We import toys for large supermarket chains, which reopen our prices every year. For their shelves we need a bump-and-go military helicopter toy for children from three years. It drives over smooth indoor floors by itself. When it meets a wall or a chair leg, it must find its own way out, without a remote control or an adult. The main rotor turns as it drives, lights glow in the cockpit and tail, and it plays a tune.

Children will grab the rotor, hold the toy back, lean on it, drop it and pick it up by any part that sticks out. None of this may overheat it or strip its drive. A cell put in backwards must do no harm. The cells may be reached only with a tool, and whatever fastens their cover must stay with it.

The maker has its own moulding shop, toolroom, printing, spraying, ultrasonic welding and assembly lines. It buys castings, springs, turned, headed and stamped parts, circuit boards, motors, textiles and packaging nearby.

| Item | Target or limit |
|---|---|
| Yearly volume | 200,000 |
| Inside of shelf carton, rotor at any angle | 265 × 175 × 130 mm |
| Mass with cells | 300 g at most |
| Supply | 4.5 V from household cells |
| Play on one alkaline set | 2 h at least |
| Speed on a hard floor | 0.15 to 0.25 m/s |
| Hand leaning on the back | 50 N, no lasting damage |
| Drops on a hard floor | four from 0.9 m; cells stay shut in |
| Standards | EN 71-1, EN IEC 62115 |
| Cost ex works, boxed, without cells | €2.60 |

# The design

**Getting off a wall without a brain**

The steering decides the cost, so I start there. A bumper switch, a control chip and a second motor would do it, but €2.60 has to pay for the whole toy and its box. The alternative is a drive unit that swivels freely under the body. A vertical spindle passes down through its middle and turns the wheel axle through a pinion and a crown gear. While the wheels are free, they roll. When a wall stops them, the pinion walks the whole unit round until they point somewhere open. That takes one motor and no sensors, and no wire crosses a turning joint. I choose it.

The tyres set the torque. I aim for 250 g, or 2.45 N, with about half on the driven tyres. At a friction of 0.8 they slip at 1 N. On 17 mm wheels that is 8.3 mN·m at the axle, and 7.3 at the spindle through 14:16 teeth. The swivel must turn with less than this. I estimate its drag at about half, which a test must confirm.

A brushed size 130 motor gives about 0.8 mN·m at 8,000 rpm. A reduction of 30.4 brings the spindle to 263 rpm and the wheels to 230, which is 0.2 m/s. At 60% efficiency the spindle has 0.8 × 30.4 × 0.6 = 14.6 mN·m.

The rotor comes off the same spindle through 16:24 teeth, at 176 rpm. A child will hold it, so its gear runs loose on the mast and is pressed on a clutch disc by a 4.7 N spring. It slips at about 6 mN·m, or 4 at the spindle. Held rotor and slipping tyres together ask for 11.3 mN·m, and the motor still turns. A single worm stage would be simpler, but at 40% efficiency it leaves 9.7, so the motor would be overloaded.

The reduction is an 8-tooth pinion on a 27-tooth crown gear, then two stages of 11:33. Both stages have 11 mm centres, so the crown gear can run free on the spindle itself and only one extra pin is needed. All gears are moulded acetal of module 0.5, which runs on steel with a little grease.

The swivelling carrier is acetal too. Its neck is 8.3 mm long on the 2.5 mm spindle and takes the tyres' tilting moment. The neck's end carries the toy. The flange only closes the belly, 0.9 mm above the chassis plate.

**Cells and current**

The toy draws 0.3 to 0.5 A. At 0.5 A, alkaline AAA cells give well under 1 Ah, so less than two hours. AA cells give about 1.5 Ah, so about three hours. Three lie side by side in a bay 55.3 mm long behind the turntable, while the motor lies ahead of the spindle.

Each minus pole meets a coil spring and each plus pole a rigid pip. Hooked ribs beside the pips stand 0.6 mm higher than they do. A plus pole reaches past them, but the flat end of a reversed cell stops on them and the circuit stays open. The motor has its own resettable fuse. On the board, it might not trip when weak cells stall the motor, so it is glued on the motor's can, through an opening in the gearbox lid. There the can's heat makes it trip at a lower current. It must still hold the 0.3 A of play, when I estimate the can at 50 °C. A fuse holds about 72% of its rating at that heat, so one of 0.35 A would hold only 0.25 A. I take 0.5 A, which holds 0.36 A there. It trips by 1 A when cold and by 0.72 A at 50 °C. The whole toy draws 1 A at the start, so a stalled motor on fresh cells takes a little less and is sure to open the fuse only once the can has warmed.

The door hooks in with two tabs at the rear. Two screws at the front have thread only on their last 5 mm, and nylon washers on the thinner shank keep them in the door.

**A body that comes out of simple moulds**

At 200,000 a year everything plastic is injection moulded. The body could split into top and bottom or into left and right. The windows, guns, panel lines and rivets are on the sides, and only a sideways draw forms them without slides, so it splits down the middle. The shells are ABS, 1.5 mm thick, because polystyrene is cheaper but cracks when dropped. Six 2 mm screws from the right close them, with a lip along the seam.

The tailplane is plain enough to come with the shells. The wings carry missiles underneath, which would be undercuts in that draw, so they are separate and snap in. The windows are milky polypropylene, which spreads the light of three LEDs. It does not weld to ABS, so pegs on the shells pass through it and are headed over with heat.

A four-blade rotor in one piece would need a mould area about 120 mm square, even set diagonally. Two mouldings of two blades take narrow strips, so I stack them crosswise on a keyed head, with one screw through the top.

**Where children push**

If 50 N comes down over the rear wheels, each takes 25 N. The tread's middle is 9.9 mm outside the axle lug, so the 2 mm axle sees 25 × 9.9 / 0.785 = 315 MPa, and up to twice that if the hand leans to one side. Soft wire would yield, so this axle is boron steel, which must be ordered hardened to a yield of 900 MPa. The drive axle has only 3.5 mm of overhang and sees 220 MPa at most, so plain cold-heading steel will do.

A blow down on the rotor must not reach the gears. The acetal mast head has a collar that stands on a shelf in the shells, and the mast's foot hangs 0.3 mm clear of the gearbox floor. Lifting the toy by a blade tip puts 2.45 × 78 / 1.53 = 125 MPa in the 2.5 mm mast, which is harmless. A wing's two ABS clips see only 2.45 × 46 / 15.6 = 7 MPa.

The rear wheels have soft treads. Without them the tail would skid sideways and the nose would not swing off the wall.

**Wiring and assembly**

A single-sided board behind the gearbox carries the sound and light chip. Leads are soldered by hand. Those of the motor and the cockpit's LEDs run through forks on the gearbox lid, which keep them off the mast.

The gearbox is built first, with the turntable on it. Contacts and switch go into the chassis, then the gearbox, board and speaker. Wings, windows and tail rotor go on the shells, which close round the chassis from both sides. Rear wheels and rotors come next, then cells and door. The user opens only the door. A repair means pulling off the rear wheels and undoing six screws.

**Check against the brief**

- Carton: met. The toy is about 239 mm long, 157 wide over the turning rotor and 114 high, inside 265 × 175 × 130.
- Mass: met by estimate, 250 g with cells, of 300 g.
- Supply: met, three AA cells in series.
- Lights and tune: not shown. LEDs and speaker are drawn, but the board is blank and its circuit still to be designed.
- Playing time: met by calculation, 1.5 Ah / 0.5 A = 3 h, against 2 h.
- Speed: to be tested. It is 0.2 m/s by calculation at 4.5 V, but falls as the cells fade. If it drops below 0.15 within the 2 h, the reduction must be lower.
- Getting off walls: to be tested, as it hangs on the swivel's drag.
- Held rotor: met by calculation, as the slipping clutch and tyres together ask 11.3 of the spindle's 14.6 mN·m.
- Reversed cell: met by the hooks.
- Stalled motor: to be tested. The fuse on the can should open, but weak cells may not drive enough current to trip it until the can is hot. The test must show how hot that is, and that the fuse holds in play. With the tyres pressed down, a stall also puts 3 × 30.4 × 0.6 / 3.5 = 16 N on the axle's crown gear; the strength of its 1 mm wide teeth must be worked out.
- Cell cover: met. It needs a screwdriver, and its screws stay in it.
- Leaning hand: missed by calculation at the upper blades, which may stay bent over the hump. The axles hold, if the rear one is hardened as above; blades, mast, lugs, carrier and shells need the press.
- Drops and both standards: to be tested.
- Cost: not costed; parts, labour and box must be priced before tooling. One motor, mechanical steering, split rotors and a single-sided board serve it.

I see three weak spots and accept the last two. About 8 N on a blade tip gives 8 × 54 / 11.6 = 37 MPa at the blade's root and may bend an ABS blade for good. A hand leaning over the rear wheels meets the blades 46 mm out from their roots and pushes them up to 30 mm down, on to the boom. That strains the root by 3 × 30 × 2.3 / (2 × 46²) = 4.9%. ABS yields at about 2.5%, so both rotors are polypropylene, which yields at about 8%, bends down and springs back. But over the hump, 20 mm from its root, an upper blade can go 12 mm down, which gives 3 × 12 × 2.3 / (2 × 20²) = 10%. The hump must catch it sooner, or the blades must hinge, and the mast's bending must be worked out. The press must then show that blades and mast recover. The turntable's floor is only 2 mm above the ground, so a thick rug stops the toy. And with all bearing play taken up, I estimate that the spur gears' contact ratio falls to 1.2, so worn bearings will be heard.

design.py (build123d, millimetres) builds the pieces and their assembly, and ends with product, the parts list, where each made piece names the folder of its shop programs. Its other words: bodies: what moves as one, the first standing still; joins: how the copies of a body hold; joints: a tree, each at 0 in the pose drawn; holds_by: the pair that keeps a setting, or hand, or load; flexible: thin and springy; stops: copies that meet at the end of a range; couples: gears, screws, belts and cables; followers: pushed along until they touch; rolls: how it runs on the floor; springs: their two ends; cables: drawn only; order: each copy with the way it comes from, and how far; show: about six seconds of the product at work; set: formed after fitting; along: threaded on before the wire is fixed; pushed: stays until it is moved on; yearly: how many are made in a year; spec: the ratings, loads, sizes and flows of such a product; turn: leaves its place by turning; drives: what moves each axis. Part 1 of 3:

FILE: design.py
"""Bump-and-go military helicopter toy. X runs from the nose to the tail, Y to the toy's right, Z up from the floor."""

import math
from functools import cache

from build123d import *


# ---- Mouldings
WALL = 1.5
DRAFT = 1  # degrees
CORE_DRAFT = 0.6  # degrees, on ribs, bosses and bores
PAST = 2  # bodies are drawn this far across the seam, for the lips and spigots
GROOVE, GROOVE_DEPTH = 0.5, 0.3  # panel lines
RIVET_R, RIVET_SUNK, RIVET_PITCH = 0.55, 0.18, 2

# ---- Axes
TURN_X = 73  # turntable and spindle
MAST_X = 83
REAR_X, REAR_WHEEL_D = 153, 26
TAIL_X, TAIL_Z = 225, 80.5
ROTOR_ANGLE, TAIL_ANGLE = -49, 11

# ---- Fuselage. Profiles are corners (x, z) or (x, z, radius), clockwise; a crown is how far an edge falls away 20 from the seam.
STATIONS = (5, 20, 35, 50, 70, 90, 115, 138, 152, 175, 203, 245)
HALF_WIDTH = (13.8, 16.5, 19.1, 21.5, 23.7, 24.8, 25, 24.6, 22.6, 17.9, 12.9, 6.6)
WIDEST_Z, TUMBLEHOME = 45, 3.3  # the sides lean in by this much 44 above their widest line
BELLY_Z = 17.1
CABIN = ((15.5, 15.8), (15.5, 36.2), (18.6, 36.6), (32.8, 64.7, 3.8), (49.8, 69.6, 1), (66.4, 89.8, 2.2), (103.6, 90.3, 1.5), (107.5, 74), (140, 55), (168, 40), (167, BELLY_Z + 0.9, 2), (34, BELLY_Z + 1.8))
CABIN_CROWN = (0, 0, 2.2, 2.4, 1.9, 0.6, 0, 0, 0, 0, 0, 0)
SHOULDER = ((100, 50), (100, 79.6), (139, 79.2, 5), (146.5, 64), (146.5, 50))
SHOULDER_EDGE_Z = 77
BOOM = ((135, 30), (135, 66), (237.5, 63.8, 1.5), (238, 46.5, 2), (160, 32.6))
BOOM_EDGE_Z = 62.4
BOOM_CREASE = (-50, -45, -40, -35, -30, -20, -5, 14, 27, 42, 47.8, 52.5)  # height at each station below which the boom tucks in
BOOM_TUCK = 0.35
SPONSON = ((16.2, 14.8), (16.2, 19.4), (29, 22.6), (23.6, 37.5), (96, 37.5), (112, 33.2), (166, 33.2), (165.6, BELLY_Z, 2), (34, BELLY_Z + 0.8))
SPONSON_WIDTH = (14.4, 17.2, 21.4, 25.6, 28.4, 29, 28.3, 25.9, 25, 19.6, 13, 7)
SPONSON_EDGE_Z, SPONSON_TOP_Z = 34.2, 36.8
NOSE_CAP = ((5.6, 30), (5.8, 36, 1.4), (17.6, 36.4), (17.6, 30))
NOSE_CAP_HALF, NOSE_CORNER_R = 14.8, 3.5
NOSE_NECK = ((9, 16), (9, 33.6), (21, 33.6), (21, 17))
NOSE_NECK_HALF = 11.6
CHIN = ((6.6, 12.8, 1.8), (6.2, 22), (18, 22), (18, 14.7))
CHIN_HALF = 13.6
TURRET_X, TURRET_Z, TURRET_R, TURRET_HALF = 9.2, 23.6, 7, 15
SIGHT = ((7.2, 39, 1.5), (7.2, 44.6, 1.5), (12.2, 44.6, 1.5), (12.2, 39, 1.5))
SIGHT_HALF, SIGHT_STALK_R = 7.3, 2.1
ROOF_Z, PLINTH_Z = 89, 95
PLINTH = ((67, 85), (72.6, PLINTH_Z, 1), (98.5, PLINTH_Z, 3), (107, 85))
PLINTH_HALF, PLINTH_LEAN = 13.2, 0.3
SCALLOPS, SCALLOP_R = (77, 86.5, 95), 2.2
COLLAR_R, COLLAR_Z, COLLAR_FOOT_R, COLLAR_FOOT_Z = 4.2, 96.9, 5.4, 95.6
HUMP = ((97, 71), (97, 94), (123, 93.8, 20), (136.5, 89, 12), (149.6, 71))
HUMP_HALF = 8.5
LOOP_X, LOOP_Z, LOOP_R, LOOP_HOLE_R = 102.2, 94.6, 2.3, 0.85
AERIAL = ((107.5, 93), (107.5, 95.4, 0.6), (112, 95.2, 0.6), (112, 93))
EXHAUST_Y, EXHAUST_Z = 11.8, 83.8
EXHAUST = ((100, 5.4), (117.4, 5.4), (117.8, 6), (119.6, 6), (120, 5.4), (121, 5.4), (121.4, 6), (124.4, 6), (125.2, 5.2))  # (x, radius)
POD_Y, POD_Z, POD_R = 22.4, 63.6, 12.6
POD_NOSE, POD_FULL, POD_TAPER, POD_END = 92.6, 116, 129, 142.6
POD_RINGS = (109, 120.5, 128.4, 134)
POD_LINES, POD_LOUVRES = (62, 69.5), (58.6, 62, 63.7, 65.4, 67.1, 68.8)
LOCKER = ((138, 60), (138, 73.6), (158.6, 72.8, 2), (165, 60))
LOCKER_HALF = 17.4
FIN = ((201.5, 58), (224.6, 96.9, 2), (238.8, 94.5, 3), (227.8, 58))
FIN_HALF = 6.3
KEEL = ((195, 42), (202, 31.6, 2), (210.5, 31.2, 4), (222, 45))
KEEL_HALF = 2
TAILPLANE_Z = 55.6
TAILPLANE = ((5, 206.5, 234, 3.6), (27, 220, 228.5, 1.4))  # (y, leading edge, trailing edge, half thickness)

# ---- Windows and relief
FRONT_WINDOW = ((32, 44.4), (39.3, 57.6), (49.4, 59.3), (52.4, 54.9), (43.6, 43.5), (33.7, 42))
REAR_WINDOW = ((58, 66.7), (70.6, 83.7), (80.8, 83.6), (83, 80), (75.4, 67), (62.2, 62))
MOON_WINDOW = ((154.2, 37.8, 0.6), (151.8, 62, 0.6), (165.6, 60.6, 11), (165.6, 38.4, 9.4))
BOOM_WINDOW = ((175.5, 45.7), (174.2, 61), (202.2, 60.2), (202.8, 49))
PANES = (((21.7, 42.6), (31.5, 61.2), 14.5, 15.8), ((37.6, 66), (46.2, 68.5), 16.6, 18.2), ((52.6, 72.9), (65, 87.8), 18.3, 16.6))  # two ends on the seam, and the half width at each
WINDOW_FRAME, FRAME_HEIGHT, RIVET_LINE = 2, 0.35, 3.5
PANEL_LINES = (((45.5, 37.3), (77.2, 59.8)), ((66.6, 36), (66.6, 52.2)), ((77.2, 36), (77.2, 60.6), (81, 64.3), (95, 64.3)), ((52.9, 42.5), (80, 42.5)), ((106, 77.6), (103, 72.6)),
               ((173.4, 62), (173.4, 66)), ((189, 62), (189, 66)), ((203.8, 48.6), (203.8, 66)))
RIVET_ROWS = (((54.5, 41.2), (64.5, 41.2)), ((68.5, 41.2), (76, 41.2)), ((79.2, 49), (79.2, 59.6)), ((81.6, 62.6), (91.6, 62.6)), ((126, 43.6), (132, 43.6)), ((125.4, 40.4), (131.4, 40.4)), ((128, 37.6), (130, 37.6)),
              ((137.6, 49.8), (147, 49.8)), ((136.6, 46.6), (133.6, 41.4)), ((146.4, 46.6), (140, 35.6)))
LONE_RIVETS = ((80.1, 61.4), (78.7, 41.2))
HATCH = ((68.6, 44.6, 1), (68.6, 52, 1), (75.2, 52, 1), (75.2, 44.6, 1))
INTAKE = ((88.2, 82, 0.8), (87.6, 86.6, 0.8), (102, 86.6, 1.2), (102.4, 82, 0.8))
INTAKE_DEPTH = 1.8
ARMOUR = ((89.2, 71.2, 1.5), (88.4, 81, 1), (98.6, 81, 1), (99.2, 71.2, 1.5))
ARMOUR_BOLTS = ((90.9, 78.6), (96.6, 78.6), (91.4, 73), (97.1, 73))
STRUT = ((132.4, 35), (140.3, 47.8), (145.4, 47.8), (137.2, 34.2))
STEP = ((153.6, 25.6, 1), (153, 32.4, 1), (164.6, 32.4, 1), (165, 25.6, 1))
STEP_BOLTS = ((155.2, 30.6), (155.5, 27.2), (162.8, 30.6), (163.1, 27.2))
PORT_X, PORT_Z, PORT_R = 21.3, 27.3, 4.1
GUN_Z = 29.3
GUN_BAY = ((28.8, 26), (27.2, 32.4), (55.4, 32.4, 1), (55.4, 25, 1), (41, 25))
GUN_PARTS = ((28, 34.2, -0.6, 0.7, 0.5), (34, 42, -1.2, 1.1, 0.7), (41.6, 52.2, -2.6, 1.5, 0.9), (41.2, 49.4, -4.3, -1.2, 0.6), (45.6, 50.6, -1.6, 0, 1.4), (41.8, 43, 1, 2.7, 0.8), (48.2, 50, 1, 2.7, 0.8),
             (52, 54, 0.2, 1.2, 0.6), (52, 54, -3.2, -2.2, 0.6), (53.6, 54.8, -3.4, 2, 0.8))  # from x, to x, below and above the bore, height
SIDE_PANEL = ((60.6, 25.6, 0.6), (60.6, 31.8, 0.6), (75.6, 31.8, 0.6), (75.6, 25.6, 0.6))
REAR_PANEL = ((132.6, 25.6, 0.6), (132.6, 31, 0.6), (143, 31, 0.6), (143, 25.6, 0.6))
SILL_LINES = (((15, 16.4), (34, 20.4), (140, 19.8)), ((30, 23), (140, 22.6)))
HUMP_LINE = ((124.6, 92.2), (132.8, 80.2))
HUMP_PANEL = ((130.6, 86.6, 0.6), (135, 86, 0.6), (141.6, 80.2), (136.4, 80.2))
FIN_PANELS = (((213.4, 67.4, 1), (221, 81.4, 0.6), (231.8, 81.4, 0.6), (227.6, 67.4, 1)), ((221.7, 82.6, 0.6), (226.8, 91.9, 1), (234.6, 90.9, 1), (232.1, 82.6, 0.6)))
FIN_VENTS = (85.2, 87.2, 89.2)

# ---- Glazing
PLAY, GLAZING, PANE_T, PANE_SUNK = 0.1, 1.1, 1.3, 0.2
LINING = WALL + PLAY + GLAZING  # the depth of its inner face
SPINE = ((149, 60), (149, 75, 1), (207.5, 67.4), (207.5, 60))
SPINE_HALF = (11.4, 6.7)
STRIP_HALF, STRIP_END_X = 2.3, 234

SPINE_LINES = (158, 189)
PANE_LINES = (((189, 48), (189, 60)), *(((153.6, z), (157.6, z)) for z in (42.5, 49, 55.5)), *(((x, 50 - half), (x, 50 + half)) for x, half in ((159, 7.5), (161, 6), (163, 4))))

HOOD_ZONE = ((16, 40), (60, 96), (69, 96), (69.4, 86), (83, 86), (85.6, 80), (87, 71), (68, 55.6), (61, 55), (50.6, 40))
BOOM_ZONE = ((151.6, 35.4), (145.4, 45), (145.4, 51), (149.4, 60), (147.6, 70), (206, 70), (206, 60.4), (210.6, 58), (210.6, 52), (205.4, 46.6), (174, 42.4), (163, 35.8))
COCKPIT_STAKES, BOOM_STAKES = ((47.5, 43), (66, 59), (83.5, 73)), ((149, 48), (170, 45.5), (207, 55))  # pegs on the shells, heat-staked over the glazing
STAKE_R, STAKE_HEAD_R, STAKE_HEAD_H = 1, 2, 1.2
LEDGE_GAP = 0.4  # the centre panes slide in over the edge of the right cockpit glazing, which backs them
STRIP_ZONE = ((202, 64), (223, 102), (STRIP_END_X, 102), (STRIP_END_X, 91.9), (225.9, 92.1), (209.6, 64))

# ---- Screws that close the shells
SHELL_SCREWS = ((PORT_X, PORT_Z), (55.5, 63), (76, 91.4), (162.4, 31), (216, 48), (229.8, 87.6))
WELL_R, WELL_FLOOR, POST_R = 2, 3, 2  # floor and post
LIP, SPIGOT, SOCKET_LEAD = 1, 1.6, 0.4  # the spigots find their sockets before the lip meets its rebate

# ---- Wings. Rows are (y, leading edge, trailing edge, top, bottom).
WING_Z = 42.5
WING = ((24.5, 80.7, 126, 50.8, 32.8), (35, 82.8, 122.8, 49.6, 35.6), (46, 84.6, 120, 48.1, 38), (58, 86.4, 117, 46.9, 39.2), (70, 88.2, 114, 45.9, 39.8))
WING_ROOT_Y, WING_TIP_Y = 25.1, 71
MISSILES = ((39, 31, 4.5, 68.2, 96), (59, 37, 3.1, 78.4, 101))  # y, z, radius, nose x, and the back of the pylon
WING_LINES = (((93, 24), (96.4, 43), (99.6, 61.4), (110, 61.4)), ((99.6, 61.4), (100.4, 72)), ((111.4, 58), (109, 72)), ((96.4, 43), (82, 45.6)))
CLIP_X, CLIP_T, CLIP_HALF, CLIP_BARB, CLIP_CATCH_Y = (96, 113), 1.3, 3, 0.8, 14

# ---- Main and tail rotors
BLADE_R, BLADE_HALF, BLADE_T = 78, 6.6, 2.3
TIP_FROM, TIP_SWEEP = 66, 3
DISC_Z, DISC_R, DISC_H = 99.2, 13, 4.9
DRUM_Z, DRUM_R, DRUM_H = 104.4, 13.6, 8.3
STAR_R, STAR_INNER_R, STAR_H = 10, 5, 1.5
KNUCKLES, KNUCKLE_R, KNUCKLE_H = ((15.2, 4.6), (22.8, 6.4)), 2, 5.2  # (along, across)
HEAD_D = 5.6  # the mast head
HEAD_Z, HEAD_TOP, KEY_D, KEY_FLATS, HEAD_COLLAR_R, HEAD_COLLAR_Z = 91.6, 110.4, 5.2, 4.4, 3.7, 93.2
ROTOR_SEAT = 7.8  # of the screw in the star
TAIL_R, TAIL_BLADE_W, TAIL_BLADE_T, TAIL_ROOT_W, TAIL_Y = 16, 5.4, 2.1, 3.8, 10
TAIL_STUB_D, TAIL_STUB = 4, 5.5

# ---- Wheels and turntable
REAR_OUTER_Y, REAR_WHEEL_W, REAR_FACE_D, REAR_FACE_W = 34.6, 8, 25.4, 2.2
DIMPLES, DIMPLE_RING_R = 8, 5.1
REAR_RIM_D, TYRE_STRETCH = 23.4, 0.6
TURN_BOTTOM, TURN_R, SKIRT_Z, TURN_WINDOW = 2, 18.9, 6.5, 60
SHAFT_D, JOURNAL_D, SHAFT_POINT, SHAFT_COLLAR_D, SHAFT_COLLAR_T = 2, 2.5, 0.3, 4, 0.8  # the stepped shafts have thin ends
GEAR_PLAY, AXLE_PLAY, GRIP, PINION_BORE = 0.1, 0.2, 0.08, 1.95  # on the diameter: running fits, a press on a knurl, and the bore on the motor's finer knurl
DRIVE_D, DRIVE_Y, DRIVE_W, DRIVE_HUB, RIM_D = 17, 8.5, 5, 0.5, 14
FLANGE_Z, FLANGE_T, FLANGE_R, NECK_R = 21.5, 1.3, 20.3, 3  # the flange clears chassis and case at the 1 degree that the turntable can tilt
BOX_X, BOX_Y, TURN_SCREW_X, TURN_SCREW_Z = 6.4, 7.8, 11.4, 13.5

# ---- Gears, module 0.5: (teeth, profile shift, addendum, dedendum)
MODULE, PRESSURE_ANGLE, THINNING = 0.5, 20, 0.06
MOTOR_PINION, CROWN_TEETH = (8, 0.4, 0.8, 1.25), 27
CROWN_PINION = LAY_PINION = (11, 0.3, 1, 1.35)
LAY_WHEEL = SPINDLE_WHEEL = (33, -0.3, 1.1, 1.25)  # contact ratio 1.5, and 1.2 with all the bearings' play taken up
AXLE_PINION, AXLE_CROWN_TEETH = (14, 0, 1, 1.25), 16
MAST_PINION, MAST_WHEEL = (16, 0, 1, 1.25), (24, 0, 1, 1.25)
CROWN_TOOTH = ((6.65, 0.5, 0.15), (7.85, 0.7, 0.08))  # (radius, half width at the root, at the tip) of each end
AXLE_CROWN_TOOTH = ((3.8, 0.52, 0.13), (4, 0.62, 0.25), (4.8, 0.86, 0.1))
CROWN_ROOT, CROWN_TIP, AXLE_CROWN_HUB = 0.7, 0.35, 1.6  # below and above the pitch plane
FACE, PINION_FACE, LAY_HUB, END_PLAY = 2.5, 4, 1.2, 0.2
LAY_Y = MODULE * (LAY_PINION[0] + SPINDLE_WHEEL[0]) / 2
SEAT = 0.05  # left where one part bears on another, as on the side that a gear is thrust to; bearings and teeth are greased
WHEEL_Z, LAY_Z, CROWN_Z, LAY_WHEEL_Z, MAST_PINION_Z, MAST_WHEEL_Z, AXLE_PINION_Z = 27.4, 27.5, 30.9, 31.5, 39.9, 40.5, 11.3  # undersides
SPINDLE_TOP, MAST_FOOT, MAST_TOP, FOOT_GAP = 47.9, 25.5, 104.6, 0.3  # the mast hangs from its head, clear of the case's floor
CLUTCH_R, CLUTCH_T, CLUTCH_HUB, SPRING_SEAT_D = 5, 1.4, 1.6, 5
SPRING_D, SPRING_WIRE, SPRING_COILS, SPRING_FITTED, SPRING_FREE = 4, 0.5, 5.5, 6.2, 8  # 4.7 N: the rotor slips at about 6 mN m
GATE_WELL_R, GATE_WELL = 0.65, 0.4  # the gates' stubs stay below the running faces
PINION_GATE_R, WHEEL_GATE_R = 2, 4

# ---- Gearbox and motor (size 130)
CASE_WALL, CASE_Z, MOTOR_Z, LID_Z, TOWER_Z, TOWER_R = 1.3, 23.8, 38.5, 46.1, 50.9, 3.3
MOTOR_X, MOTOR_L, MOTOR_W, MOTOR_H, MOTOR_SHAFT = 60, 25, 20, 15, 9.5  # the armature floats endwise, and its shaft and pinion stay clear of the gears on the spindle
MOTOR_PLAY = 0.3  # between the can and the case's front wall
CASE_FRONT = MOTOR_X - MOTOR_L - MOTOR_PLAY - CASE_WALL
CASE = ((CASE_FRONT, -11.8, 2), (CASE_FRONT, 11.8, 2), (62.2, 11.8), (62.2, 21.6, 8.5), (79.5, 21.6, 8.5), (91.6, 6, 4), (91.6, -11.8, 6))
CASE_STEP_X, CASE_STEP_Z, FLOOR_RIB_H = 53, 28.8, 2  # the floor steps up over the switch
LID_SCREWS, LID_EAR = ((40.5, 13.6), (40.5, -13.6), (78, -13.6)), 2.6
CASE_SCREWS, CASE_EAR = ((54, 15.3), (88.8, 17.8), (88.8, -17.8)), 2.2
PILOT_R, CLEAR_R, BOSS_R = 0.9, 1.25, 2.3  # for 2.3 tapping screws
SMALL_PILOT_R, SMALL_CLEAR_R = 0.8, 1.1  # for 2 mm tapping screws
PIN_Z, PIN_L, PIN_POINT = 25.2, 20, 0.2  # ISO 2338
FORK_X, FORK_Y, FORK_L, FORK_SLOT, FORK_H = 77.5, 9.2, 3, 1, 4.2  # they keep the leads off the mast
FUSE_X, FUSE_Y, FUSE_D, FUSE_T, FUSE_PITCH, FUSE_LEG = 55.5, -2.5, 7.9, 3, 5, 6  # it lies on the motor's can, and its legs end that far from its middle

# ---- Chassis, with a bay for three AA cells (IEC R6, 14.5 x 50.5 at most)
PLATE_Z, PLATE_T = 19.2, 1.4
PLATE = ((38, 19.2, 2), (56, 23.4), (70, 25), (124, 25), (138, 23.9), (150, 23.4), (162, 19.6, 2))
BELLY_OPENING = ((40.5, 18.1), (86, 21.4), (92, 23.5), (150.8, 23.5), (158.5, 20.2))
HOLD_RIBS = ((42, 50, 18.8), (62, 70, 21.6), (76, 84, 22), (153, 160, 18.4))  # from x, to x, inner y
BAY_X, BAY_L, BAY_HALF, BAY_WALL, BAY_ROOF, BAY_BEVEL = 95, 55.3, 21.9, 1.2, 32.4, 3.8
CELL_D, CELL_L, CELL_PITCH, CELL_Z = 14.3, 50.3, 14.6, 25
DOOR_Z, DOOR_T, DOOR_TABS, DOOR_TAB_W, DOOR_SWING, DOOR_LAND = 16.2, 1.4, (-9, 9), 6, 30, 0.6  # the slots flare by the angle that the door swings through
DOOR_EAR, DOOR_SCREW_L, DOOR_THREAD, DOOR_SHANK_D = 2, 12, 5, 1.7  # a captive screw backs out by its whole thread before this meets the washer
RETAINER_D, RETAINER_T = 4, 0.5
LUG_Y, LUG_T = 17.6, 2
HUB_NOTCH_L, HUB_NOTCH_H = 1.5, 1  # the rear corners of the bay's skirt are cut back, clear of the rear wheels' hubs
CONTACT_T, CONTACT_W, CONTACT_LOW, CONTACT_HIGH = 0.3, 9, 6.9, 7.2
PIP_D, PIP_H, TAG_W, TAG_H, TAG_HOLE_D = 2.5, 0.7, 2.6, 4.2, 1.1  # the pip meets a plus pole, or centres a spring
HOOK_SLOT, HOOK_H = 0.5, 1.7  # the hooks shroud the pips: a plus pole passes them, and a flat minus end stops on them, 0.6 short
CELL_SPRING_D, CELL_SPRING_WIRE, CELL_SPRING_COILS, CELL_SPRING_FREE = 4.8, 0.4, 3, 7.8  # 3.1 N on a cell of 49.2, 4.4 N on one of 50.5, and elastic down to solid
CELL_SPRING_FITTED = BAY_L - CELL_L - PIP_H - 2 * CONTACT_T
BARB, BARB_FROM, BARB_TO = 0.25, 2, 3.4  # on each edge of a contact, above the cells' axis
POLE_MARK, POLE_MARK_X = 2, 20  # half the length of a plus or minus in the bay's roof, and its place from the middle
SWITCH_X, SWITCH_L, SWITCH_W, SWITCH_H, SWITCH_TRAVEL, SWITCH_PITCH = 44, 8.6, 3.6, 3.6, 2, 2.5  # it slides crosswise, a finger ahead of the turntable
SPEAKER_X, SPEAKER_D, SPEAKER_RIM = 155.3, 27, 2
SOUND_SLOTS = (21.4, 23.8, 26.2)
BOARD_X, BOARD_W, BOARD_H, BOARD_T = 132, 25, 18, 1
LAMPS, LAMP_Z = ((48, 0), (66, -5)), 54  # on the gearbox lid
BOOM_LAMP_X, BOOM_LAMP_Z = 169.4, 54


def outline(corners):
    """A closed wire in XY through corners (u, v) or (u, v, radius)."""
    marks = []
    for k, corner in enumerate(corners):
        at = Vector(*corner[:2])
        if len(corner) == 2:
            marks.append((at,))
            continue
        back, on = ((Vector(*corners[i % len(corners)][:2]) - at).normalized() for i in (k - 1, k + 1))
        half = math.radians(back.get_angle(on)) / 2
        run = corner[2] / math.tan(half)
        marks.append((at + back * run, at + (back + on).normalized() * corner[2] * (1 / math.sin(half) - 1), at + on * run))
    edges = []
    for mark, after in zip(marks, marks[1:] + marks[:1]):
        if len(mark) == 3:
            edges.append(Edge.make_three_point_arc(*mark))
        edges.append(Edge.make_line(mark[-1], after[0]))
    return Wire(edges)


def inset(corners, gaps):
    """The corners with each edge moved inward by its gap (one number for all)."""
    count = len(corners)
    gaps = gaps if isinstance(gaps, (list, tuple)) else [gaps] * count
    at = [Vector(*corner[:2]) for corner in corners]
    sense = math.copysign(1, sum(a.cross(b).Z for a, b in zip(at, at[1:] + at[:1])))
    inward = [Vector(0, 0, sense).cross(b - a).normalized() for a, b in zip(at, at[1:] + at[:1])]
    moved = []
    for k, corner in enumerate(corners):
        m, n, g, h = inward[k - 1], inward[k], gaps[k - 1], gaps[k]
        turn = m.cross(n).Z
        point = (corner[0] + (g * n.Y - h * m.Y) / turn, corner[1] + (h * m.X - g * n.X) / turn)
        moved.append(point + tuple(max(r - math.copysign(1, turn * sense) * min(g, h), 0.4) for r in corner[2:]))
    return moved


def oblong(u0, u1, v0, v1, *radius):
    return [(u0, v0, *radius), (u0, v1, *radius), (u1, v1, *radius), (u1, v0, *radius)]


def both_sides(half):
    """A plan outline from its corners on one side of the seam."""
    return [*half, *((c[0], -c[1], *c[2:]) for c in reversed(half))]


def prism(corners, start, end, draft=0, plane=Plane.XY):
    """The outline at start, drawn to end along the plane's normal; it narrows by the draft."""
    small = inset(corners, abs(end - start) * math.tan(math.radians(draft)))
    if not draft:
        return Solid.extrude(plane.offset(start) * Face(outline(corners)), plane.z_dir * (end - start))
    return Solid.make_loft([plane.offset(start) * outline(corners), plane.offset(end) * outline(small)], ruled=True)


def post(u, v, radius, start, end, draft=0, plane=Plane.XY):
    """A round of that radius at start, drawn to end along the plane's normal; it narrows by the draft."""
    foot = Plane(plane.from_local_coords((u, v, start)), x_dir=plane.x_dir, z_dir=plane.z_dir * math.copysign(1, end - start))
    length = abs(end - start)
    return Solid.make_cone(radius, radius - length * math.tan(math.radians(draft)), length, foot) if draft else Solid.make_cylinder(radius, length, foot)


def pilot(x, y, mouth, end, radius=PILOT_R, plane=Plane.XY):
    """A drafted hole for a tapping screw."""
    return post(x, y, radius + 0.03, mouth + math.copysign(0.2, mouth - end), end, CORE_DRAFT, plane)


def turned(corners, plane=Plane.XY):
    """A profile of (radius, height) corners revolved about the plane's normal."""
    return plane * Solid.revolve(Plane.XZ * Face(outline(corners)), 360, Axis.Z)


def stroke(a, b, width=GROOVE):
    """The outline of a straight line of that width."""
    along = (Vector(*b) - Vector(*a)).normalized() * (width / 2)
    return [(p[0] + s * along.X - t * along.Y, p[1] + s * along.Y + t * along.X) for p, s, t in ((a, -0.5, 1), (b, 0.5, 1), (b, 0.5, -1), (a, -0.5, -1))]


def strokes(lines):
    return [stroke(a, b) for line in lines for a, b in zip(line, line[1:])]


def row(a, b, pitch=RIVET_PITCH):
    """Evenly spaced points from a to b."""
    steps = max(round(math.dist(a[:2], b[:2]) / pitch), 1)
    return [(a[0] + (b[0] - a[0]) * k / steps, a[1] + (b[1] - a[1]) * k / steps) for k in range(steps + 1)]


def ring_of(u, v, radius, count):
    return [(u + radius * math.cos(k * math.tau / count), v + radius * math.sin(k * math.tau / count)) for k in range(count)]


# ---------------------------------------------------------------- The fuselage's skin, left half. Each form takes a depth under the skin.
SIDE = Plane.XZ  # its normal points out of the left side
OUT = 45  # beyond the skin


def slab(profile, half=30, depth=0, crowns=None):
    """A side profile drawn out from the seam with draft and crowned edges."""
    levels = (-PAST, half / 2, half) if crowns else (-PAST, half)
    crowns = crowns or [0] * len(profile)
    slope = math.tan(math.radians(DRAFT))
    return Solid.make_loft([SIDE.offset(y) * outline(inset(profile, [depth * math.hypot(1, c * y / 200) + y * slope + c * (y / 20) ** 2 for c in crowns])) for y in levels], ruled=len(levels) == 2)


def flank(levels, ruled=True):
    """What lies inside a side that is lofted through plan curves: (z, half width at each station)."""
    wires = []
    for z, widths in levels:
        points = [Vector(x, -w, z) for x, w in zip(STATIONS, widths)]
        corners = (points[-1], Vector(STATIONS[-1], OUT, z), Vector(STATIONS[0], OUT, z), points[0])
        wires.append(Wire([Edge.make_spline(points, parameters=list(STATIONS)), *(Edge.make_line(a, b) for a, b in zip(corners, corners[1:]))]))
    return Solid.make_loft(wires, ruled)


def widths_at(z, depth):
    return [w - TUMBLEHOME * ((z - WIDEST_Z) / 44) ** 2 - depth for w in HALF_WIDTH]


@cache
def side(depth=0):
    return flank([(z, widths_at(z, depth)) for z in (WIDEST_Z - 55, WIDEST_Z, WIDEST_Z + 55)], ruled=False)


def bevel(edge_z, depth):
    """Inside the 45 degree edge that begins at edge_z."""
    return flank([(edge_z + rise, widths_at(edge_z, 1.41 * depth + rise)) for rise in (-15, 8)]).fuse(prism(oblong(100, 244, -40, 40), 10, edge_z - 10))


@cache
def sponson_side(depth=0):
    width = [w - depth for w in SPONSON_WIDTH]
    drop = 0.8 * max(depth, 0)
    return flank([(10, width), (SPONSON_EDGE_Z - 0.8 - drop, width), (SPONSON_EDGE_Z - drop, [w - 0.5 for w in width]), (SPONSON_TOP_Z - drop, widths_at(SPONSON_TOP_Z, depth + 0.9))])


def on_skin(form, x, z):
    """The point of a form's left side at x, z."""
    return min((p for p, _ in form.find_intersection_points(Axis((x, 0, z), (0, -1, 0)))), key=lambda p: p.Y)


def outer_edges(part):
    """The edges round the face that lies furthest out."""
    return min(part.faces(), key=lambda f: f.center().Y).edges()


@cache
def hull(depth=0):
    """Cabin, shoulder and boom."""
    tuck = flank([(z, [w - 1.06 * depth + BOOM_TUCK * (z - crease) for w, crease in zip(widths_at(WIDEST_Z, 0), BOOM_CREASE)]) for z in (25, 70)])
    with BuildPart() as body:
        add(slab(BOOM, depth=depth) & bevel(BOOM_EDGE_Z, depth) & tuck)
        add(slab(SHOULDER, depth=depth) & bevel(SHOULDER_EDGE_Z, depth))
        add(slab(CABIN, depth=depth, crowns=CABIN_CROWN))
        add(side(depth), mode=Mode.INTERSECT)
        if not depth:
            fillet([e for e in outer_edges(body.part) if e.center().X < 107 and e.center().Z > 36.2 and e.center().X > 19], 0.8)
    return body.part


def sponson(depth=0):
    return slab(SPONSON, 32, depth) & sponson_side(depth)


def block(profile, half, edge, depth=0, crowns=None):
    """A side profile drawn out to a flat face with a rounded edge."""
    with BuildPart() as body:
        add(slab(profile, half - depth, depth, crowns))
        if edge and not depth:
            fillet(outer_edges(body.part), edge)
    return body.part


def nose(depth=0):
    """Cap, turret drum, chin and sight."""
    r, half = TURRET_R - depth, TURRET_HALF - depth
    drum = ((0, -PAST), (r + 0.3, -PAST), (r, half, 0.5), (r - 0.7, half), (r - 0.8, half + 1.3, 1), (0.55 * r, half + 2, 6), (0, half + 2.1))
    with BuildPart() as body:
        add(block(NOSE_CAP, NOSE_CAP_HALF, 1, depth))
        add(prism(((NOSE_CAP[0][0] + depth - 0.5, PAST + 1), (NOSE_CAP[0][0] + depth + 0.5, -NOSE_CAP_HALF + depth - 0.3, NOSE_CORNER_R), (30, -NOSE_CAP_HALF + depth - 0.3), (30, PAST + 1)), 25, 40), mode=Mode.INTERSECT)
        add(block(NOSE_NECK, NOSE_NECK_HALF, 0, depth))
        add(block(CHIN, CHIN_HALF, 1, depth))
        add(turned(drum if not depth else ((0, -PAST), (r + 0.3, -PAST), (r, half + 1, 1), (0, half + 2)), Plane((TURRET_X, 0, TURRET_Z), x_dir=(1, 0, 0), z_dir=SIDE.z_dir)))
        add(block(SIGHT, SIGHT_HALF, 1.2, depth))
        if not depth:
            add(post((SIGHT[0][0] + SIGHT[2][0]) / 2, 0, SIGHT_STALK_R, 35, SIGHT[0][1] + 1))
    return body.part


def plinth(depth=0):
    lean = Plane((0, depth - PLINTH_HALF, ROOF_Z), x_dir=(1, 0, 0), z_dir=(0, -1, PLINTH_LEAN))
    with BuildPart() as body:
        add(slab(PLINTH, 16, depth, crowns=(7, 1, 6, 0)))
        split(bisect_by=lean, keep=Keep.BOTTOM)
        if not depth:
            fillet([e for e in outer_edges(body.part) if e.center().Z > 86], 0.7)
            add([post(x, -PLINTH_HALF - 1.3, SCALLOP_R, ROOF_Z, PLINTH_Z + 1).rotate(Axis((x, -PLINTH_HALF, ROOF_Z), (1, 0, 0)), -13) for x in SCALLOPS], mode=Mode.SUBTRACT)
            add(turned(((0, PLINTH_Z - 1), (COLLAR_FOOT_R, PLINTH_Z - 1), (COLLAR_FOOT_R, COLLAR_FOOT_Z, 0.3), (COLLAR_R, COLLAR_FOOT_Z), (COLLAR_R - 0.05, COLLAR_Z, 0.3), (0, COLLAR_Z)), Plane((MAST_X, 0, 0))))
    return body.part


def exhaust(depth=0):
    """A ringed pipe beside the hump, filled in toward the seam."""
    stops = EXHAUST if not depth else ((EXHAUST[0][0], EXHAUST[0][1] - depth), (EXHAUST[-1][0] - depth, EXHAUST[0][1] - depth))
    wires = []
    for x, r in stops:
        top, tip, bottom = (Vector(x, -EXHAUST_Y - r * math.cos(a), EXHAUST_Z + r * math.sin(a)) for a in (1.55, 0, -1.55))
        corners = (bottom, Vector(x, PAST, EXHAUST_Z - r - 0.3), Vector(x, PAST, EXHAUST_Z + r + 0.3), top)
        wires.append(Wire([Edge.make_three_point_arc(top, tip, bottom), *(Edge.make_line(a, b) for a, b in zip(corners, corners[1:]))]))
    wires[-1] = wires[-1].rotate(Axis((stops[-1][0], -EXHAUST_Y, 0), (0, 0, 1)), -DRAFT)
    return Solid.make_loft(wires, ruled=True)


def pod(depth=0):
    """The engine pod: a bullet about an axis in the side wall."""
    r = POD_R - depth
    with BuildPart() as body:
        with BuildSketch(Plane((0, -POD_Y, POD_Z))):
            with BuildLine():
                Bezier((POD_NOSE + depth, 0), (POD_NOSE + depth, 0.42 * r), (POD_FULL - 14, r), (POD_FULL, r))
                Line((POD_FULL, r), (POD_TAPER, r))
                Bezier((POD_TAPER, r), (POD_END - 4 - depth, r), (POD_END - depth, 0.65 * r), (POD_END - depth, 0))
                Line((POD_END - depth, 0), (POD_NOSE + depth, 0))
            make_face()
        revolve(axis=Axis((0, -POD_Y, POD_Z), (1, 0, 0)))
        split(bisect_by=SIDE.offset(POD_Y - 3), keep=Keep.TOP)
    return body.part


def tailplane(depth=0):
    wires = []
    for y, front, back, half in TAILPLANE if not depth else ((0, 207, 232, 2.6), (18, 218, 226, 0.7)):
        z = TAILPLANE_Z
        wires.append(SIDE.offset(y) * outline(((front, z - 0.7 * half, 0.6 * half), (front, z + 0.7 * half, 0.6 * half), (0.6 * front + 0.4 * back, z + half, 5), (back, z + 0.5 * half, 0.4 * half), (back, z - 0.5 * half, 0.4 * half), (0.6 * front + 0.4 * back, z - half, 5))))
    with BuildPart() as body:
        add(Solid.make_loft(wires, ruled=True))
        if not depth:
            chamfer(outer_edges(body.part), 0.4)
    return body.part


@cache
def fin(depth=0):
    return block(FIN, FIN_HALF, 1.4, depth, crowns=(12, 6, 4, 0))


def hump(depth=0):
    return block(HUMP, HUMP_HALF, 2, depth, crowns=(0, 8, 8, 8, 0))


def locker(depth=0):
    return block(LOCKER, LOCKER_HALF, 1.4, depth)


# ---------------------------------------------------------------- Shells
def through(corners, start=4):
    """An outline on the side, drawn out through the skin."""
    return prism(corners, start, OUT, plane=SIDE)


def rivets(form, spots, radius=RIVET_R, sunk=RIVET_SUNK):
    dome = Edge.make_bezier((radius, 0, -0.3), (radius, 0, 0.55 * radius), (0.65 * radius, 0, 0.9 * radius), (0.2 * radius, 0, radius))
    head = Solid.revolve(Face(Wire([dome, *Wire.make_polygon([dome @ 1, (0, 0, radius), (0, 0, -0.3), dome @ 0], close=False).edges()])), 360, Axis.Z)
    return [Plane(on_skin(form, x, z) + (0, sunk, 0), x_dir=(1, 0, 0), z_dir=SIDE.z_dir) * head for x, z in spots]


def rivets_round(window):
    line = inset(window, -RIVET_LINE)
    return [spot for a, b in zip(line, line[1:] + line[:1]) for spot in row(a, b)[:-1]]


def disc(x, z, radius, start=4):
    return post(x, z, radius, start, OUT, plane=SIDE)


@cache
def dressed_hull():
    """The hull with its window frames, plates, panel lines and rivets."""
    spots = rivets_round(FRONT_WINDOW)
    spots += [p for p in rivets_round(REAR_WINDOW) if min(math.dist(p, q) for q in spots) > 1.5]
    spots = [p for p in spots if math.dist(p, SHELL_SCREWS[1]) > WELL_R + 1.1] + [p for a, b in RIVET_ROWS for p in row(a, b)] + list(LONE_RIVETS)
    with BuildPart() as body:
        add(hull())
        add([through(line) - hull(GROOVE_DEPTH) for line in strokes(PANEL_LINES)], mode=Mode.SUBTRACT)
        add(through(HATCH) - through(inset(HATCH, 0.8), 3) - side(GROOVE_DEPTH), mode=Mode.SUBTRACT)
        add(through(oblong(71.4, 73.8, 48.6, 50.4)) - side(GROOVE_DEPTH), mode=Mode.SUBTRACT)
        add([through(plate, 12) & side(-FRAME_HEIGHT) for plate in (inset(FRONT_WINDOW, -WINDOW_FRAME), inset(REAR_WINDOW, -WINDOW_FRAME), inset(MOON_WINDOW, -0.9), STRUT)])
        add([through(ARMOUR) & side(-0.6), disc(PORT_X, PORT_Z, PORT_R) & side(-0.6)])
        add(rivets(side(), spots) + rivets(side(-0.6), ring_of(PORT_X, PORT_Z, PORT_R - 1, 10), 0.5) + rivets(side(-0.6), ARMOUR_BOLTS, 1.2, 0.4))
    return body.part


@cache
def dressed_sponson():
    """The sponson with its gun, panels, sill lines and step."""
    with BuildPart() as body:
        add(sponson())
        add([through(panel) - sponson_side(GROOVE_DEPTH) for panel in (GUN_BAY, SIDE_PANEL, REAR_PANEL, *strokes(SILL_LINES))], mode=Mode.SUBTRACT)
        for x0, x1, low, high, height in GUN_PARTS:
            add(through(oblong(x0, x1, GUN_Z + low, GUN_Z + high, 0.4), 12) & sponson_side(-height))
        add([disc(43.4, GUN_Z - 3, 1.7, 12) & sponson_side(-1.1), through(STEP, 12) & sponson_side(-0.5)])
        add(rivets(sponson_side(-0.7), row((35.4, GUN_Z), (40.4, GUN_Z), 1.6), 0.45, 0.15))
        add(rivets(sponson_side(-0.5), STEP_BOLTS, 0.9, 0.3))
    return body.part


@cache
def dressed_pod():
    lines = [((x, POD_Z - 14), (x, POD_Z + 14)) for x in POD_RINGS] + [((POD_RINGS[0], z), (POD_RINGS[1], z)) for z in POD_LINES]
    louvres = [oblong(POD_RINGS[1] + 1.6, POD_RINGS[2] - 1.4, z - 0.45, z + 0.45) for z in POD_LOUVRES]
    with BuildPart() as body:
        add(pod())
        add([through(line) - pod(GROOVE_DEPTH) for line in strokes(lines)] + [through(louvre) - pod(0.5) for louvre in louvres], mode=Mode.SUBTRACT)
    return body.part


def clip_sleeve(grow=0):
    return oblong(CLIP_X[0] - CLIP_T - grow, CLIP_X[1] + CLIP_T + grow, WING_Z - CLIP_HALF - grow, WING_Z + CLIP_HALF + grow)


def round_wing_root(y, grow):
    """The wing's root section, grown, from y outward."""
    _, front, back, top, bottom = WING[0]
    return Solid.make_loft([aerofoil(at, front - g, back + g, top + g, bottom - g) for at, g in ((y, grow), (y + 10, grow + 0.3))], ruled=True)


@cache
def skin():
    """The left half's outside as one solid."""
    root = SIDE.offset(WING_ROOT_Y - 0.15) * Face(SIDE.to_local_coords(aerofoil(0, *WING[0][1:])))
    with BuildPart() as body:
        add(dressed_hull())
        add(dressed_sponson())
        add(dressed_pod())
        add(nose())
        add(plinth())
        add([hump(), exhaust(), locker(), fin(), tailplane()])
        add([block(KEEL, KEEL_HALF, 0.8), block(AERIAL, 1.4, 0), post(LOOP_X, LOOP_Z, LOOP_R, -PAST, 1, plane=SIDE)])
        add(post(LOOP_X, LOOP_Z + 0.4, LOOP_HOLE_R, -PAST - 1, 2, plane=SIDE), mode=Mode.SUBTRACT)
        add([through(HUMP_PANEL, HUMP_HALF - 0.4), through(stroke(*HUMP_LINE), HUMP_HALF - GROOVE_DEPTH)] + [through(panel, FIN_HALF - GROOVE_DEPTH) for panel in FIN_PANELS], mode=Mode.SUBTRACT)
        add([through(oblong(z * 0.45 + 189.4, z * 0.3 + 206.4, z - 0.5, z + 0.5), FIN_HALF - 0.6) for z in FIN_VENTS], mode=Mode.SUBTRACT)
        add(prism(INTAKE, 24, on_skin(side(), *INTAKE[2][:2]).Y * -1 - INTAKE_DEPTH + 0.3, 8, SIDE), mode=Mode.SUBTRACT)
        # seat for the wing, with a gap round its root, and the socket for its clips
        add(round_wing_root(WING_ROOT_Y - 0.7, 0.7) - Solid.extrude(root, (0, 2, 0)), mode=Mode.SUBTRACT)
        add(prism(clip_sleeve(PLAY), CLIP_CATCH_Y - 1, WING_ROOT_Y + 1, -CORE_DRAFT, SIDE), mode=Mode.SUBTRACT)
    return body.part


def pane_cutters(play=0):
    """The three centre windows, across the seam."""
    cutters = []
    for a, b, half_a, half_b in PANES:
        along = Vector(b[0] - a[0], 0, b[1] - a[1])
        face = Plane((a[0], 0, a[1]), x_dir=along, z_dir=along.cross(Vector(0, 1, 0)))
        cutters.append(prism(inset(((-0.05, PAST + 1), (0.3, -half_a, 0.6), (along.length - 0.3, -half_b, 0.6), (along.length + 0.05, PAST + 1)), play), -5, 3, plane=face))
    return cutters


def spine_plan(depth=0):
    x0, x1 = SPINE[0][0], SPINE[-1][0]
    return inset(((x0 - 0.1, PAST + 3), (x0 + 0.2, -SPINE_HALF[0]), (x1 - 0.1, -SPINE_HALF[1]), (x1 + 0.1, PAST + 3)), depth)


def seam(depth, start, end):
    """The inner part of the wall along the seam: the lip, or its rebate."""
    with BuildPart() as band:
        for profile in (CABIN, SPONSON, BOOM, HUMP, PLINTH, FIN, NOSE_CAP, NOSE_NECK, CHIN):
            add(prism(inset(profile, depth), start, end, plane=SIDE))
        add(post(TURRET_X, TURRET_Z, TURRET_R + 0.25 - depth, start, end, plane=SIDE))
    return band.part


def lamp_rib(grow=0):
    return oblong(BOOM_LAMP_X - 1.2 - grow, BOOM_LAMP_X + 2.2 + grow, BOOM_LAMP_Z - 3 - grow, BOOM_LAMP_Z + 3 + grow)


def head_shelf():
    """Two webs and a floor under the plinth's roof. The mast head stands on it, so a blow on the rotor ends in the shells."""
    front, back, floor, post_x = MAST_X - HEAD_COLLAR_R - 0.3, MAST_X + HEAD_COLLAR_R + 0.3, HEAD_Z - SEAT, SHELL_SCREWS[2][0] + 0.5
    return ((post_x, PLINTH_Z), (front, PLINTH_Z), (front, floor), (back, floor), (back, PLINTH_Z), (back + 1.1, PLINTH_Z), (back + 1.1, floor - WALL), (post_x, floor - WALL))


@cache
def hood_lining():
    """Inside the cockpit glazing's flank, with draft for a core that draws downward."""
    return flank([(20, widths_at(WIDEST_Z, LINING - 0.5)), *((z, widths_at(z, LINING + 0.05)) for z in (62, 76, 92))])


def stake(lining, x, z, staked):
    """A peg through the glazing: with its head on the lining, or straight as it is moulded."""
    point, normal = min(lining.find_intersection_points(Axis((x, 0, z), (0, -1, 0))), key=lambda hit: hit[0].Y)
    head = turned(((0, 0), (STAKE_HEAD_R, 0), (STAKE_HEAD_R, 0.3), (STAKE_HEAD_R / 2, STAKE_HEAD_H), (0, STAKE_HEAD_H)), Plane(point, z_dir=-normal))
    tip = 0.3 if staked else head.volume / (math.pi * STAKE_R**2)
    peg = post(0, 0, STAKE_R - (tip - 0.3) * math.tan(math.radians(CORE_DRAFT)), tip, -3, -CORE_DRAFT, Plane(point, z_dir=(0, 1, 0)))
    return peg + head if staked else peg


@cache
def room():
    """The left half's inside, with its windows, less the ribs and sockets that stand in it."""
    lamp = Plane((BOOM_LAMP_X, 0, BOOM_LAMP_Z), z_dir=(1, 0, 0))
    with BuildPart() as inside:
        add(hull(WALL))
        add([form(WALL) for form in (sponson, nose, plinth, hump, exhaust, pod, locker, fin, tailplane)])
        add(prism(inset(INTAKE, -1.3), on_skin(side(), *INTAKE[2][:2]).Y * -1 - INTAKE_DEPTH - 1, 30, -DRAFT, SIDE), mode=Mode.SUBTRACT)
        add(prism(clip_sleeve(1.4), CLIP_CATCH_Y + PLAY, 30, -CORE_DRAFT, SIDE), mode=Mode.SUBTRACT)
        add(round_wing_root(WING_ROOT_Y - 2.6, 2.3), mode=Mode.SUBTRACT)
        add([prism(oblong(x0, x1, PLATE_Z + PLATE_T + PLAY, PLATE_Z + PLATE_T + 1.2), y, 32, -CORE_DRAFT, SIDE) for x0, x1, y in HOLD_RIBS], mode=Mode.SUBTRACT)
        add([prism(lamp_rib(), 0.05, 25, -CORE_DRAFT, SIDE), prism(head_shelf(), 0.05, 14, -CORE_DRAFT, SIDE)], mode=Mode.SUBTRACT)
        add([post(0, 0, 1.55, -3, 4, plane=lamp), post(0, 0, 2, -0.08, 1.08, plane=lamp)])
        # windows
        add([through(window) for window in (FRONT_WINDOW, REAR_WINDOW, MOON_WINDOW, BOOM_WINDOW)] + pane_cutters())
        add([prism(spine_plan(), SPINE[0][1] + 1, 80), slab(STRIP_ZONE, STRIP_HALF)])
        # belly opening, seat of the chassis, mast bearing and sound slots
        add(prism((*((x, -y) for x, y in BELLY_OPENING), (BELLY_OPENING[-1][0] + 0.5, PAST + 1), (BELLY_OPENING[0][0] - 0.5, PAST + 1)), 10, PLATE_Z + 0.5))
        add(prism(inset(both_sides(PLATE), -0.15), PLATE_Z - 1, PLATE_Z + 1) & prism(oblong(30, 170, PLATE_Z - 0.28, PLATE_Z + 3), -PAST - 1, 26, 0.55, SIDE))
        add([post(MAST_X, 0, HEAD_D / 2 + 0.15, HEAD_COLLAR_Z, COLLAR_Z + 1), post(MAST_X, 0, JOURNAL_D / 2 + 0.4, ROOF_Z, HEAD_COLLAR_Z - 1)])
        add([slab(oblong(163, 171, z - 0.75, z + 0.75), 11) for z in SOUND_SLOTS])
    return inside.part


def far_side():
    return prism(oblong(-20, 270, -10, 120), 0, -OUT, plane=SIDE)


@cache
def shell_forms(left, staked=True):
    """A shell is its outside less its inside. The left one has posts, a lip and the tail rotor's boss; the right one wells and a rebate."""
    with BuildPart() as outside:
        add(skin())
        if left:
            add(rivets(side(-0.6), [(PORT_X, PORT_Z)], 0.7, 0.2))
            add(post(TAIL_X, TAIL_Z, 4.4, FIN_HALF - 1, TAIL_Y - END_PLAY, 12, SIDE))
            add(post(TAIL_X, TAIL_Z, TAIL_STUB_D / 2 + 0.05, 3, TAIL_Y, -CORE_DRAFT, SIDE), mode=Mode.SUBTRACT)
        else:
            add([post(x, z, WELL_R, WELL_FLOOR, 30, -CORE_DRAFT, SIDE) + post(x, z, SMALL_CLEAR_R, 0.5, WELL_FLOOR + 1, plane=SIDE) for x, z in SHELL_SCREWS], mode=Mode.SUBTRACT)
    with BuildPart() as inside:
        add(room())
        add([stake(hood_lining(), x, z, staked) for x, z in COCKPIT_STAKES] + [stake(side(LINING), x, z, staked) for x, z in BOOM_STAKES], mode=Mode.SUBTRACT)
        if left:
            add(far_side() - seam(WALL / 2 + 0.05, 1, -LIP))
            add([prism(oblong(x - 4.5, x + 4.5, z - 3.6, z + 3.6), 0, -PAST, plane=SIDE) for x, z in SHELL_SCREWS])
            add([post(x, z, POST_R, -SPIGOT, 30, -CORE_DRAFT, SIDE) for x, z in SHELL_SCREWS], mode=Mode.SUBTRACT)
            add([pilot(x, z, -SPIGOT, min(-on_skin(skin(), x, z).Y - WALL, 7), SMALL_PILOT_R, SIDE) for x, z in SHELL_SCREWS])
        else:
            add(seam(WALL / 2 - 0.05, -1, LIP + PLAY))
            add([post(x, z, WELL_R + 1.1, -1, 30, -CORE_DRAFT, SIDE) for x, z in SHELL_SCREWS], mode=Mode.SUBTRACT)
            x, z = SHELL_SCREWS[3]  # this well stands close to the rear wall, and is tied to it
            add(prism(oblong(x, x + 4.2, z - 2.4, z + 2.4), -1, 30, -CORE_DRAFT, SIDE), mode=Mode.SUBTRACT)
            add([far_side()] + [Plane((x, 0, z), z_dir=SIDE.z_dir) * bore(2 * (POST_R + PLAY), 0, SPIGOT, lead=SOCKET_LEAD) for x, z in SHELL_SCREWS])
    return outside.part, inside.part


def make_left_shell(staked=True):
    outside, inside = shell_forms(True, staked)
    with BuildPart() as shell:
        add(outside)
        add(inside, mode=Mode.SUBTRACT)
    return shell.part


def make_right_shell(staked=True):
    outside, inside = shell_forms(False, staked)
    with BuildPart() as shell:
        add(outside)
        add(inside, mode=Mode.SUBTRACT)
        mirror(about=SIDE, mode=Mode.REPLACE)
    return shell.part


# ---------------------------------------------------------------- Glazing
def stake_holes(stakes):
    return [disc(x, z, STAKE_R + PLAY) for x, z in stakes]

def under_roof(depth):
    """The left half of the cabin below its sloping front and its roof, out through the side."""
    foot = CABIN[2][0] - (CABIN[2][1] - 25) * (CABIN[3][0] - CABIN[2][0]) / (CABIN[3][1] - CABIN[2][1])
    return slab(((foot, 25), *CABIN[3:6], (100, CABIN[6][1]), (102, 25)), depth=depth, crowns=(*CABIN_CROWN[2:6], 0, 0)).split(SIDE, Keep.TOP)


@cache
def hood_forms():
    """Outside and inside of the cockpit glazing's left half."""
    x, z = SHELL_SCREWS[1]
    with BuildPart() as outside:
        add(hull(WALL + PLAY) & slab(HOOD_ZONE))
        add([hull(PANE_SUNK) & cutter for cutter in (through(inset(FRONT_WINDOW, PLAY), 10), through(inset(REAR_WINDOW, PLAY), 10), *pane_cutters(PLAY))])
        add([disc(x, z, WELL_R + 1.6, -3), prism(stroke((x, z), (x - 7.5, z + 6.6), 5), 7, 30, -DRAFT, SIDE)] + stake_holes(COCKPIT_STAKES), mode=Mode.SUBTRACT)
        split(bisect_by=SIDE, keep=Keep.TOP)
    return outside.part, under_roof(LINING) & hood_lining()


def make_cockpit_glazing():
    """The three centre panes and the two on the left; it is open on the right, for the staking iron."""
    outside, inside = hood_forms()
    with BuildPart() as glazing:
        add(outside - under_roof(LINING))
        mirror(about=SIDE, mode=Mode.REPLACE)
        add(outside - inside)
    return glazing.part


def make_right_cockpit_glazing():
    with BuildPart() as glazing:
        add(hood_forms()[0] & under_roof(LINING + LEDGE_GAP))
        add(hood_lining(), mode=Mode.SUBTRACT)
        mirror(about=SIDE, mode=Mode.REPLACE)
    return glazing.part


def spine(depth=0):
    with BuildPart() as body:
        add(slab(SPINE, 14, depth, crowns=(0, 4, 0, 0)))
        add(prism(spine_plan(depth + PLAY), 50, 80), mode=Mode.INTERSECT)
    return body.part


@cache
def boom_glazing_forms():
    """Outside and inside of the left half: two panes, the spine and the strip up the fin."""
    with BuildPart() as outside:
        add(hull(WALL + PLAY) & slab(BOOM_ZONE))
        add([hull(PANE_SUNK) & through(inset(window, PLAY), 8) for window in (MOON_WINDOW, BOOM_WINDOW)])
        add([through(line) - side(PANE_SUNK + GROOVE_DEPTH) for line in strokes(PANE_LINES)], mode=Mode.SUBTRACT)
        add(spine() - [through(stroke((x, BOOM[1][1]), (x, SPINE[1][1] + 1)), -PAST - 1) - spine(GROOVE_DEPTH) for x in SPINE_LINES])
        add([fin() & slab(STRIP_ZONE, STRIP_HALF - PLAY, PLAY), fin(WALL + PLAY) & slab(STRIP_ZONE, 8, 2 * PLAY)])
    with BuildPart() as inside:
        add([hull(LINING), spine(PANE_T), fin(LINING), far_side()])
        add([hull(PANE_SUNK + PANE_T) & through(inset(window, PANE_T)) for window in (BOOM_WINDOW, ((154.2, 37.8), (151.8, 62), *MOON_WINDOW[2:]))])
        add([through(lamp_rib(0.35))] + stake_holes(BOOM_STAKES))
    return outside.part, inside.part


def make_left_boom_glazing():
    outside, inside = boom_glazing_forms()
    with BuildPart() as glazing:
        add(outside)
        add(inside, mode=Mode.SUBTRACT)
    return glazing.part


def make_right_boom_glazing():
    with BuildPart() as glazing:
        add(make_left_boom_glazing())
        mirror(about=SIDE, mode=Mode.REPLACE)
    return glazing.part


# ---------------------------------------------------------------- Wings
def aerofoil(y, front, back, top, bottom):
    shape = ((0, 0), (0.01, 0.75), (0.2, 1.2), (0.5, 1.15), (0.8, 0.75), (0.99, 0.4), (1, 0))
    return Wire([Edge.make_bezier(*((front + u * (back - front), -y, WING_Z + v * (z - WING_Z)) for u, v in shape)) for z in (top, bottom)])


def wing_row(y):
    """The wing's row at y, between the two nearest."""
    a, b = next((a, b) for a, b in zip(WING, WING[1:]) if y <= b[0])
    return [u + (v - u) * (y - a[0]) / (b[0] - a[0]) for u, v in zip(a, b)]


def pylon_plan(y, radius, back):
    """Its front follows the wing's leading edge."""
    inner, outer = y - radius - 0.1, y + radius + 0.1
    return ((wing_row(inner)[1] - 0.2, -inner), (back, -inner, 1.5), (back, -outer, 1.5), (wing_row(outer)[1] - 0.2, -outer))


def pylon(y, z, radius, back, top, rake=8):
    lean = (top - z) * math.tan(math.radians(DRAFT))
    low = pylon_plan(y, radius, back)
    return Solid.make_loft([Plane.XY.offset(z) * outline(low), Plane.XY.offset(top) * outline(inset(low, [-lean, -rake * lean, -lean, lean]))], ruled=True)


def missile(y, z, radius, nose_x, back):
    full = nose_x + 2.7 * radius
    with BuildPart() as body:
        with BuildSketch(Plane((0, -y, z))):
            with BuildLine():
                Bezier((nose_x, 0), (nose_x, 0.45 * radius), (nose_x + 1.3 * radius, radius), (full - 2, radius))
                Polyline((full - 2, radius), (full - 1.6, radius - 0.3), (full - 1.2, radius), (full - 0.8, radius), (full - 0.4, radius - 0.3), (full, radius), (back - 3, radius), (back - 0.5, 0.6 * radius), (back - 0.3, 0), (nose_x, 0))
            make_face()
        revolve(axis=Axis((0, -y, z), (1, 0, 0)))
    return body.part


def wing_clips():
    """Two barbed arms and the tongue between them."""
    tip, root, low, high = -CLIP_CATCH_Y + 2.6, -WING_ROOT_Y - 0.8, WING_Z - CLIP_HALF, WING_Z + CLIP_HALF
    arms = [prism(((x, root), (x, tip), (x + way * 0.9, tip), (x + way * (CLIP_T + CLIP_BARB), -CLIP_CATCH_Y + 0.5), (x + way * (CLIP_T + CLIP_BARB), -CLIP_CATCH_Y), (x + way * CLIP_T, -CLIP_CATCH_Y), (x + way * CLIP_T, root)), low, high)
            for x, way in zip(CLIP_X, (-1, 1))]
    tongue = oblong(CLIP_X[0] + 2.5, CLIP_X[1] - 2.5, root, -CLIP_CATCH_Y - 1, 0.8)
    return arms + [prism(tongue, low, high) - prism(inset(tongue, 1.5), low - 1, high - 1.5, DRAFT)]


def make_left_wing():
    form = Solid.make_loft([aerofoil(*r) for r in WING])
    y, front, back, top, bottom = WING[-1]
    root = Plane((0, 0, WING_Z), x_dir=(0, 1, 0), z_dir=(1, 0, 0))
    hollow = [(wing_row(y)[1] + 3, -y) for y in (WING_ROOT_Y + 1.6, WING[-1][0] - 1.5)] + [(wing_row(y)[2] - 3.2, -y) for y in (WING[-1][0] - 1.5, WING_ROOT_Y + 1.6)]
    with BuildPart() as pockets:
        add(prism(hollow, 30, 52, DRAFT) & form.moved(Location((0, 0, -WALL))))
        add([pylon(y, z - radius - 2, radius, back, 53, 3) for y, z, radius, _, back in MISSILES], mode=Mode.SUBTRACT)
        for y, z, radius, nose_x, back in MISSILES:
            add(prism(oblong(wing_row(y + radius)[1] + 1.8, back - 1.5, -y - radius + 1.4, -y + radius - 1.4, 1), z - radius - 1, wing_row(y)[3] - 3.6, DRAFT))
            add(prism(oblong(nose_x + 1.1 * radius, back - 5, -y - 0.45 * radius, -y + 0.45 * radius, 1), z - radius - 1, z + 0.35 * radius, DRAFT))
    with BuildPart() as wing:
        add(form)
        add([prism([(u, -v) for u, v in line], WING_Z + 0.8, 55) - form.moved(Location((0, 0, -GROOVE_DEPTH))) for line in strokes(WING_LINES)], mode=Mode.SUBTRACT)
        add(Solid.make_loft([aerofoil(*WING[-1]), aerofoil(WING_TIP_Y, WING[-1][1] + 1, WING[-1][2] - 1, top - 0.7, bottom + 0.7)], ruled=True))
        add([prism(oblong(x - GROOVE / 2, x + GROOVE / 2, -WING_TIP_Y - 1, -WING_TIP_Y + GROOVE_DEPTH), 30, 55) for x, _ in (WING_LINES[1][1], WING_LINES[2][1])], mode=Mode.SUBTRACT)
        add(prism(((-WING_ROOT_Y, 0), (-WING_ROOT_Y - 0.2, 12), (-20, 12), (-20, -12), (-WING_ROOT_Y - 0.2, -12)), 70, 135, plane=root), mode=Mode.SUBTRACT)
        for y, z, radius, nose_x, back in MISSILES:
            add([pylon(y, z, radius, back, WING_Z + 0.4), missile(y, z, radius, nose_x, back)])
        add(pockets.part, mode=Mode.SUBTRACT)
        add(wing_clips())
    return wing.part


def make_right_wing():
    with BuildPart() as wing:
        add(make_left_wing())
        mirror(about=SIDE, mode=Mode.REPLACE)
    return wing.part
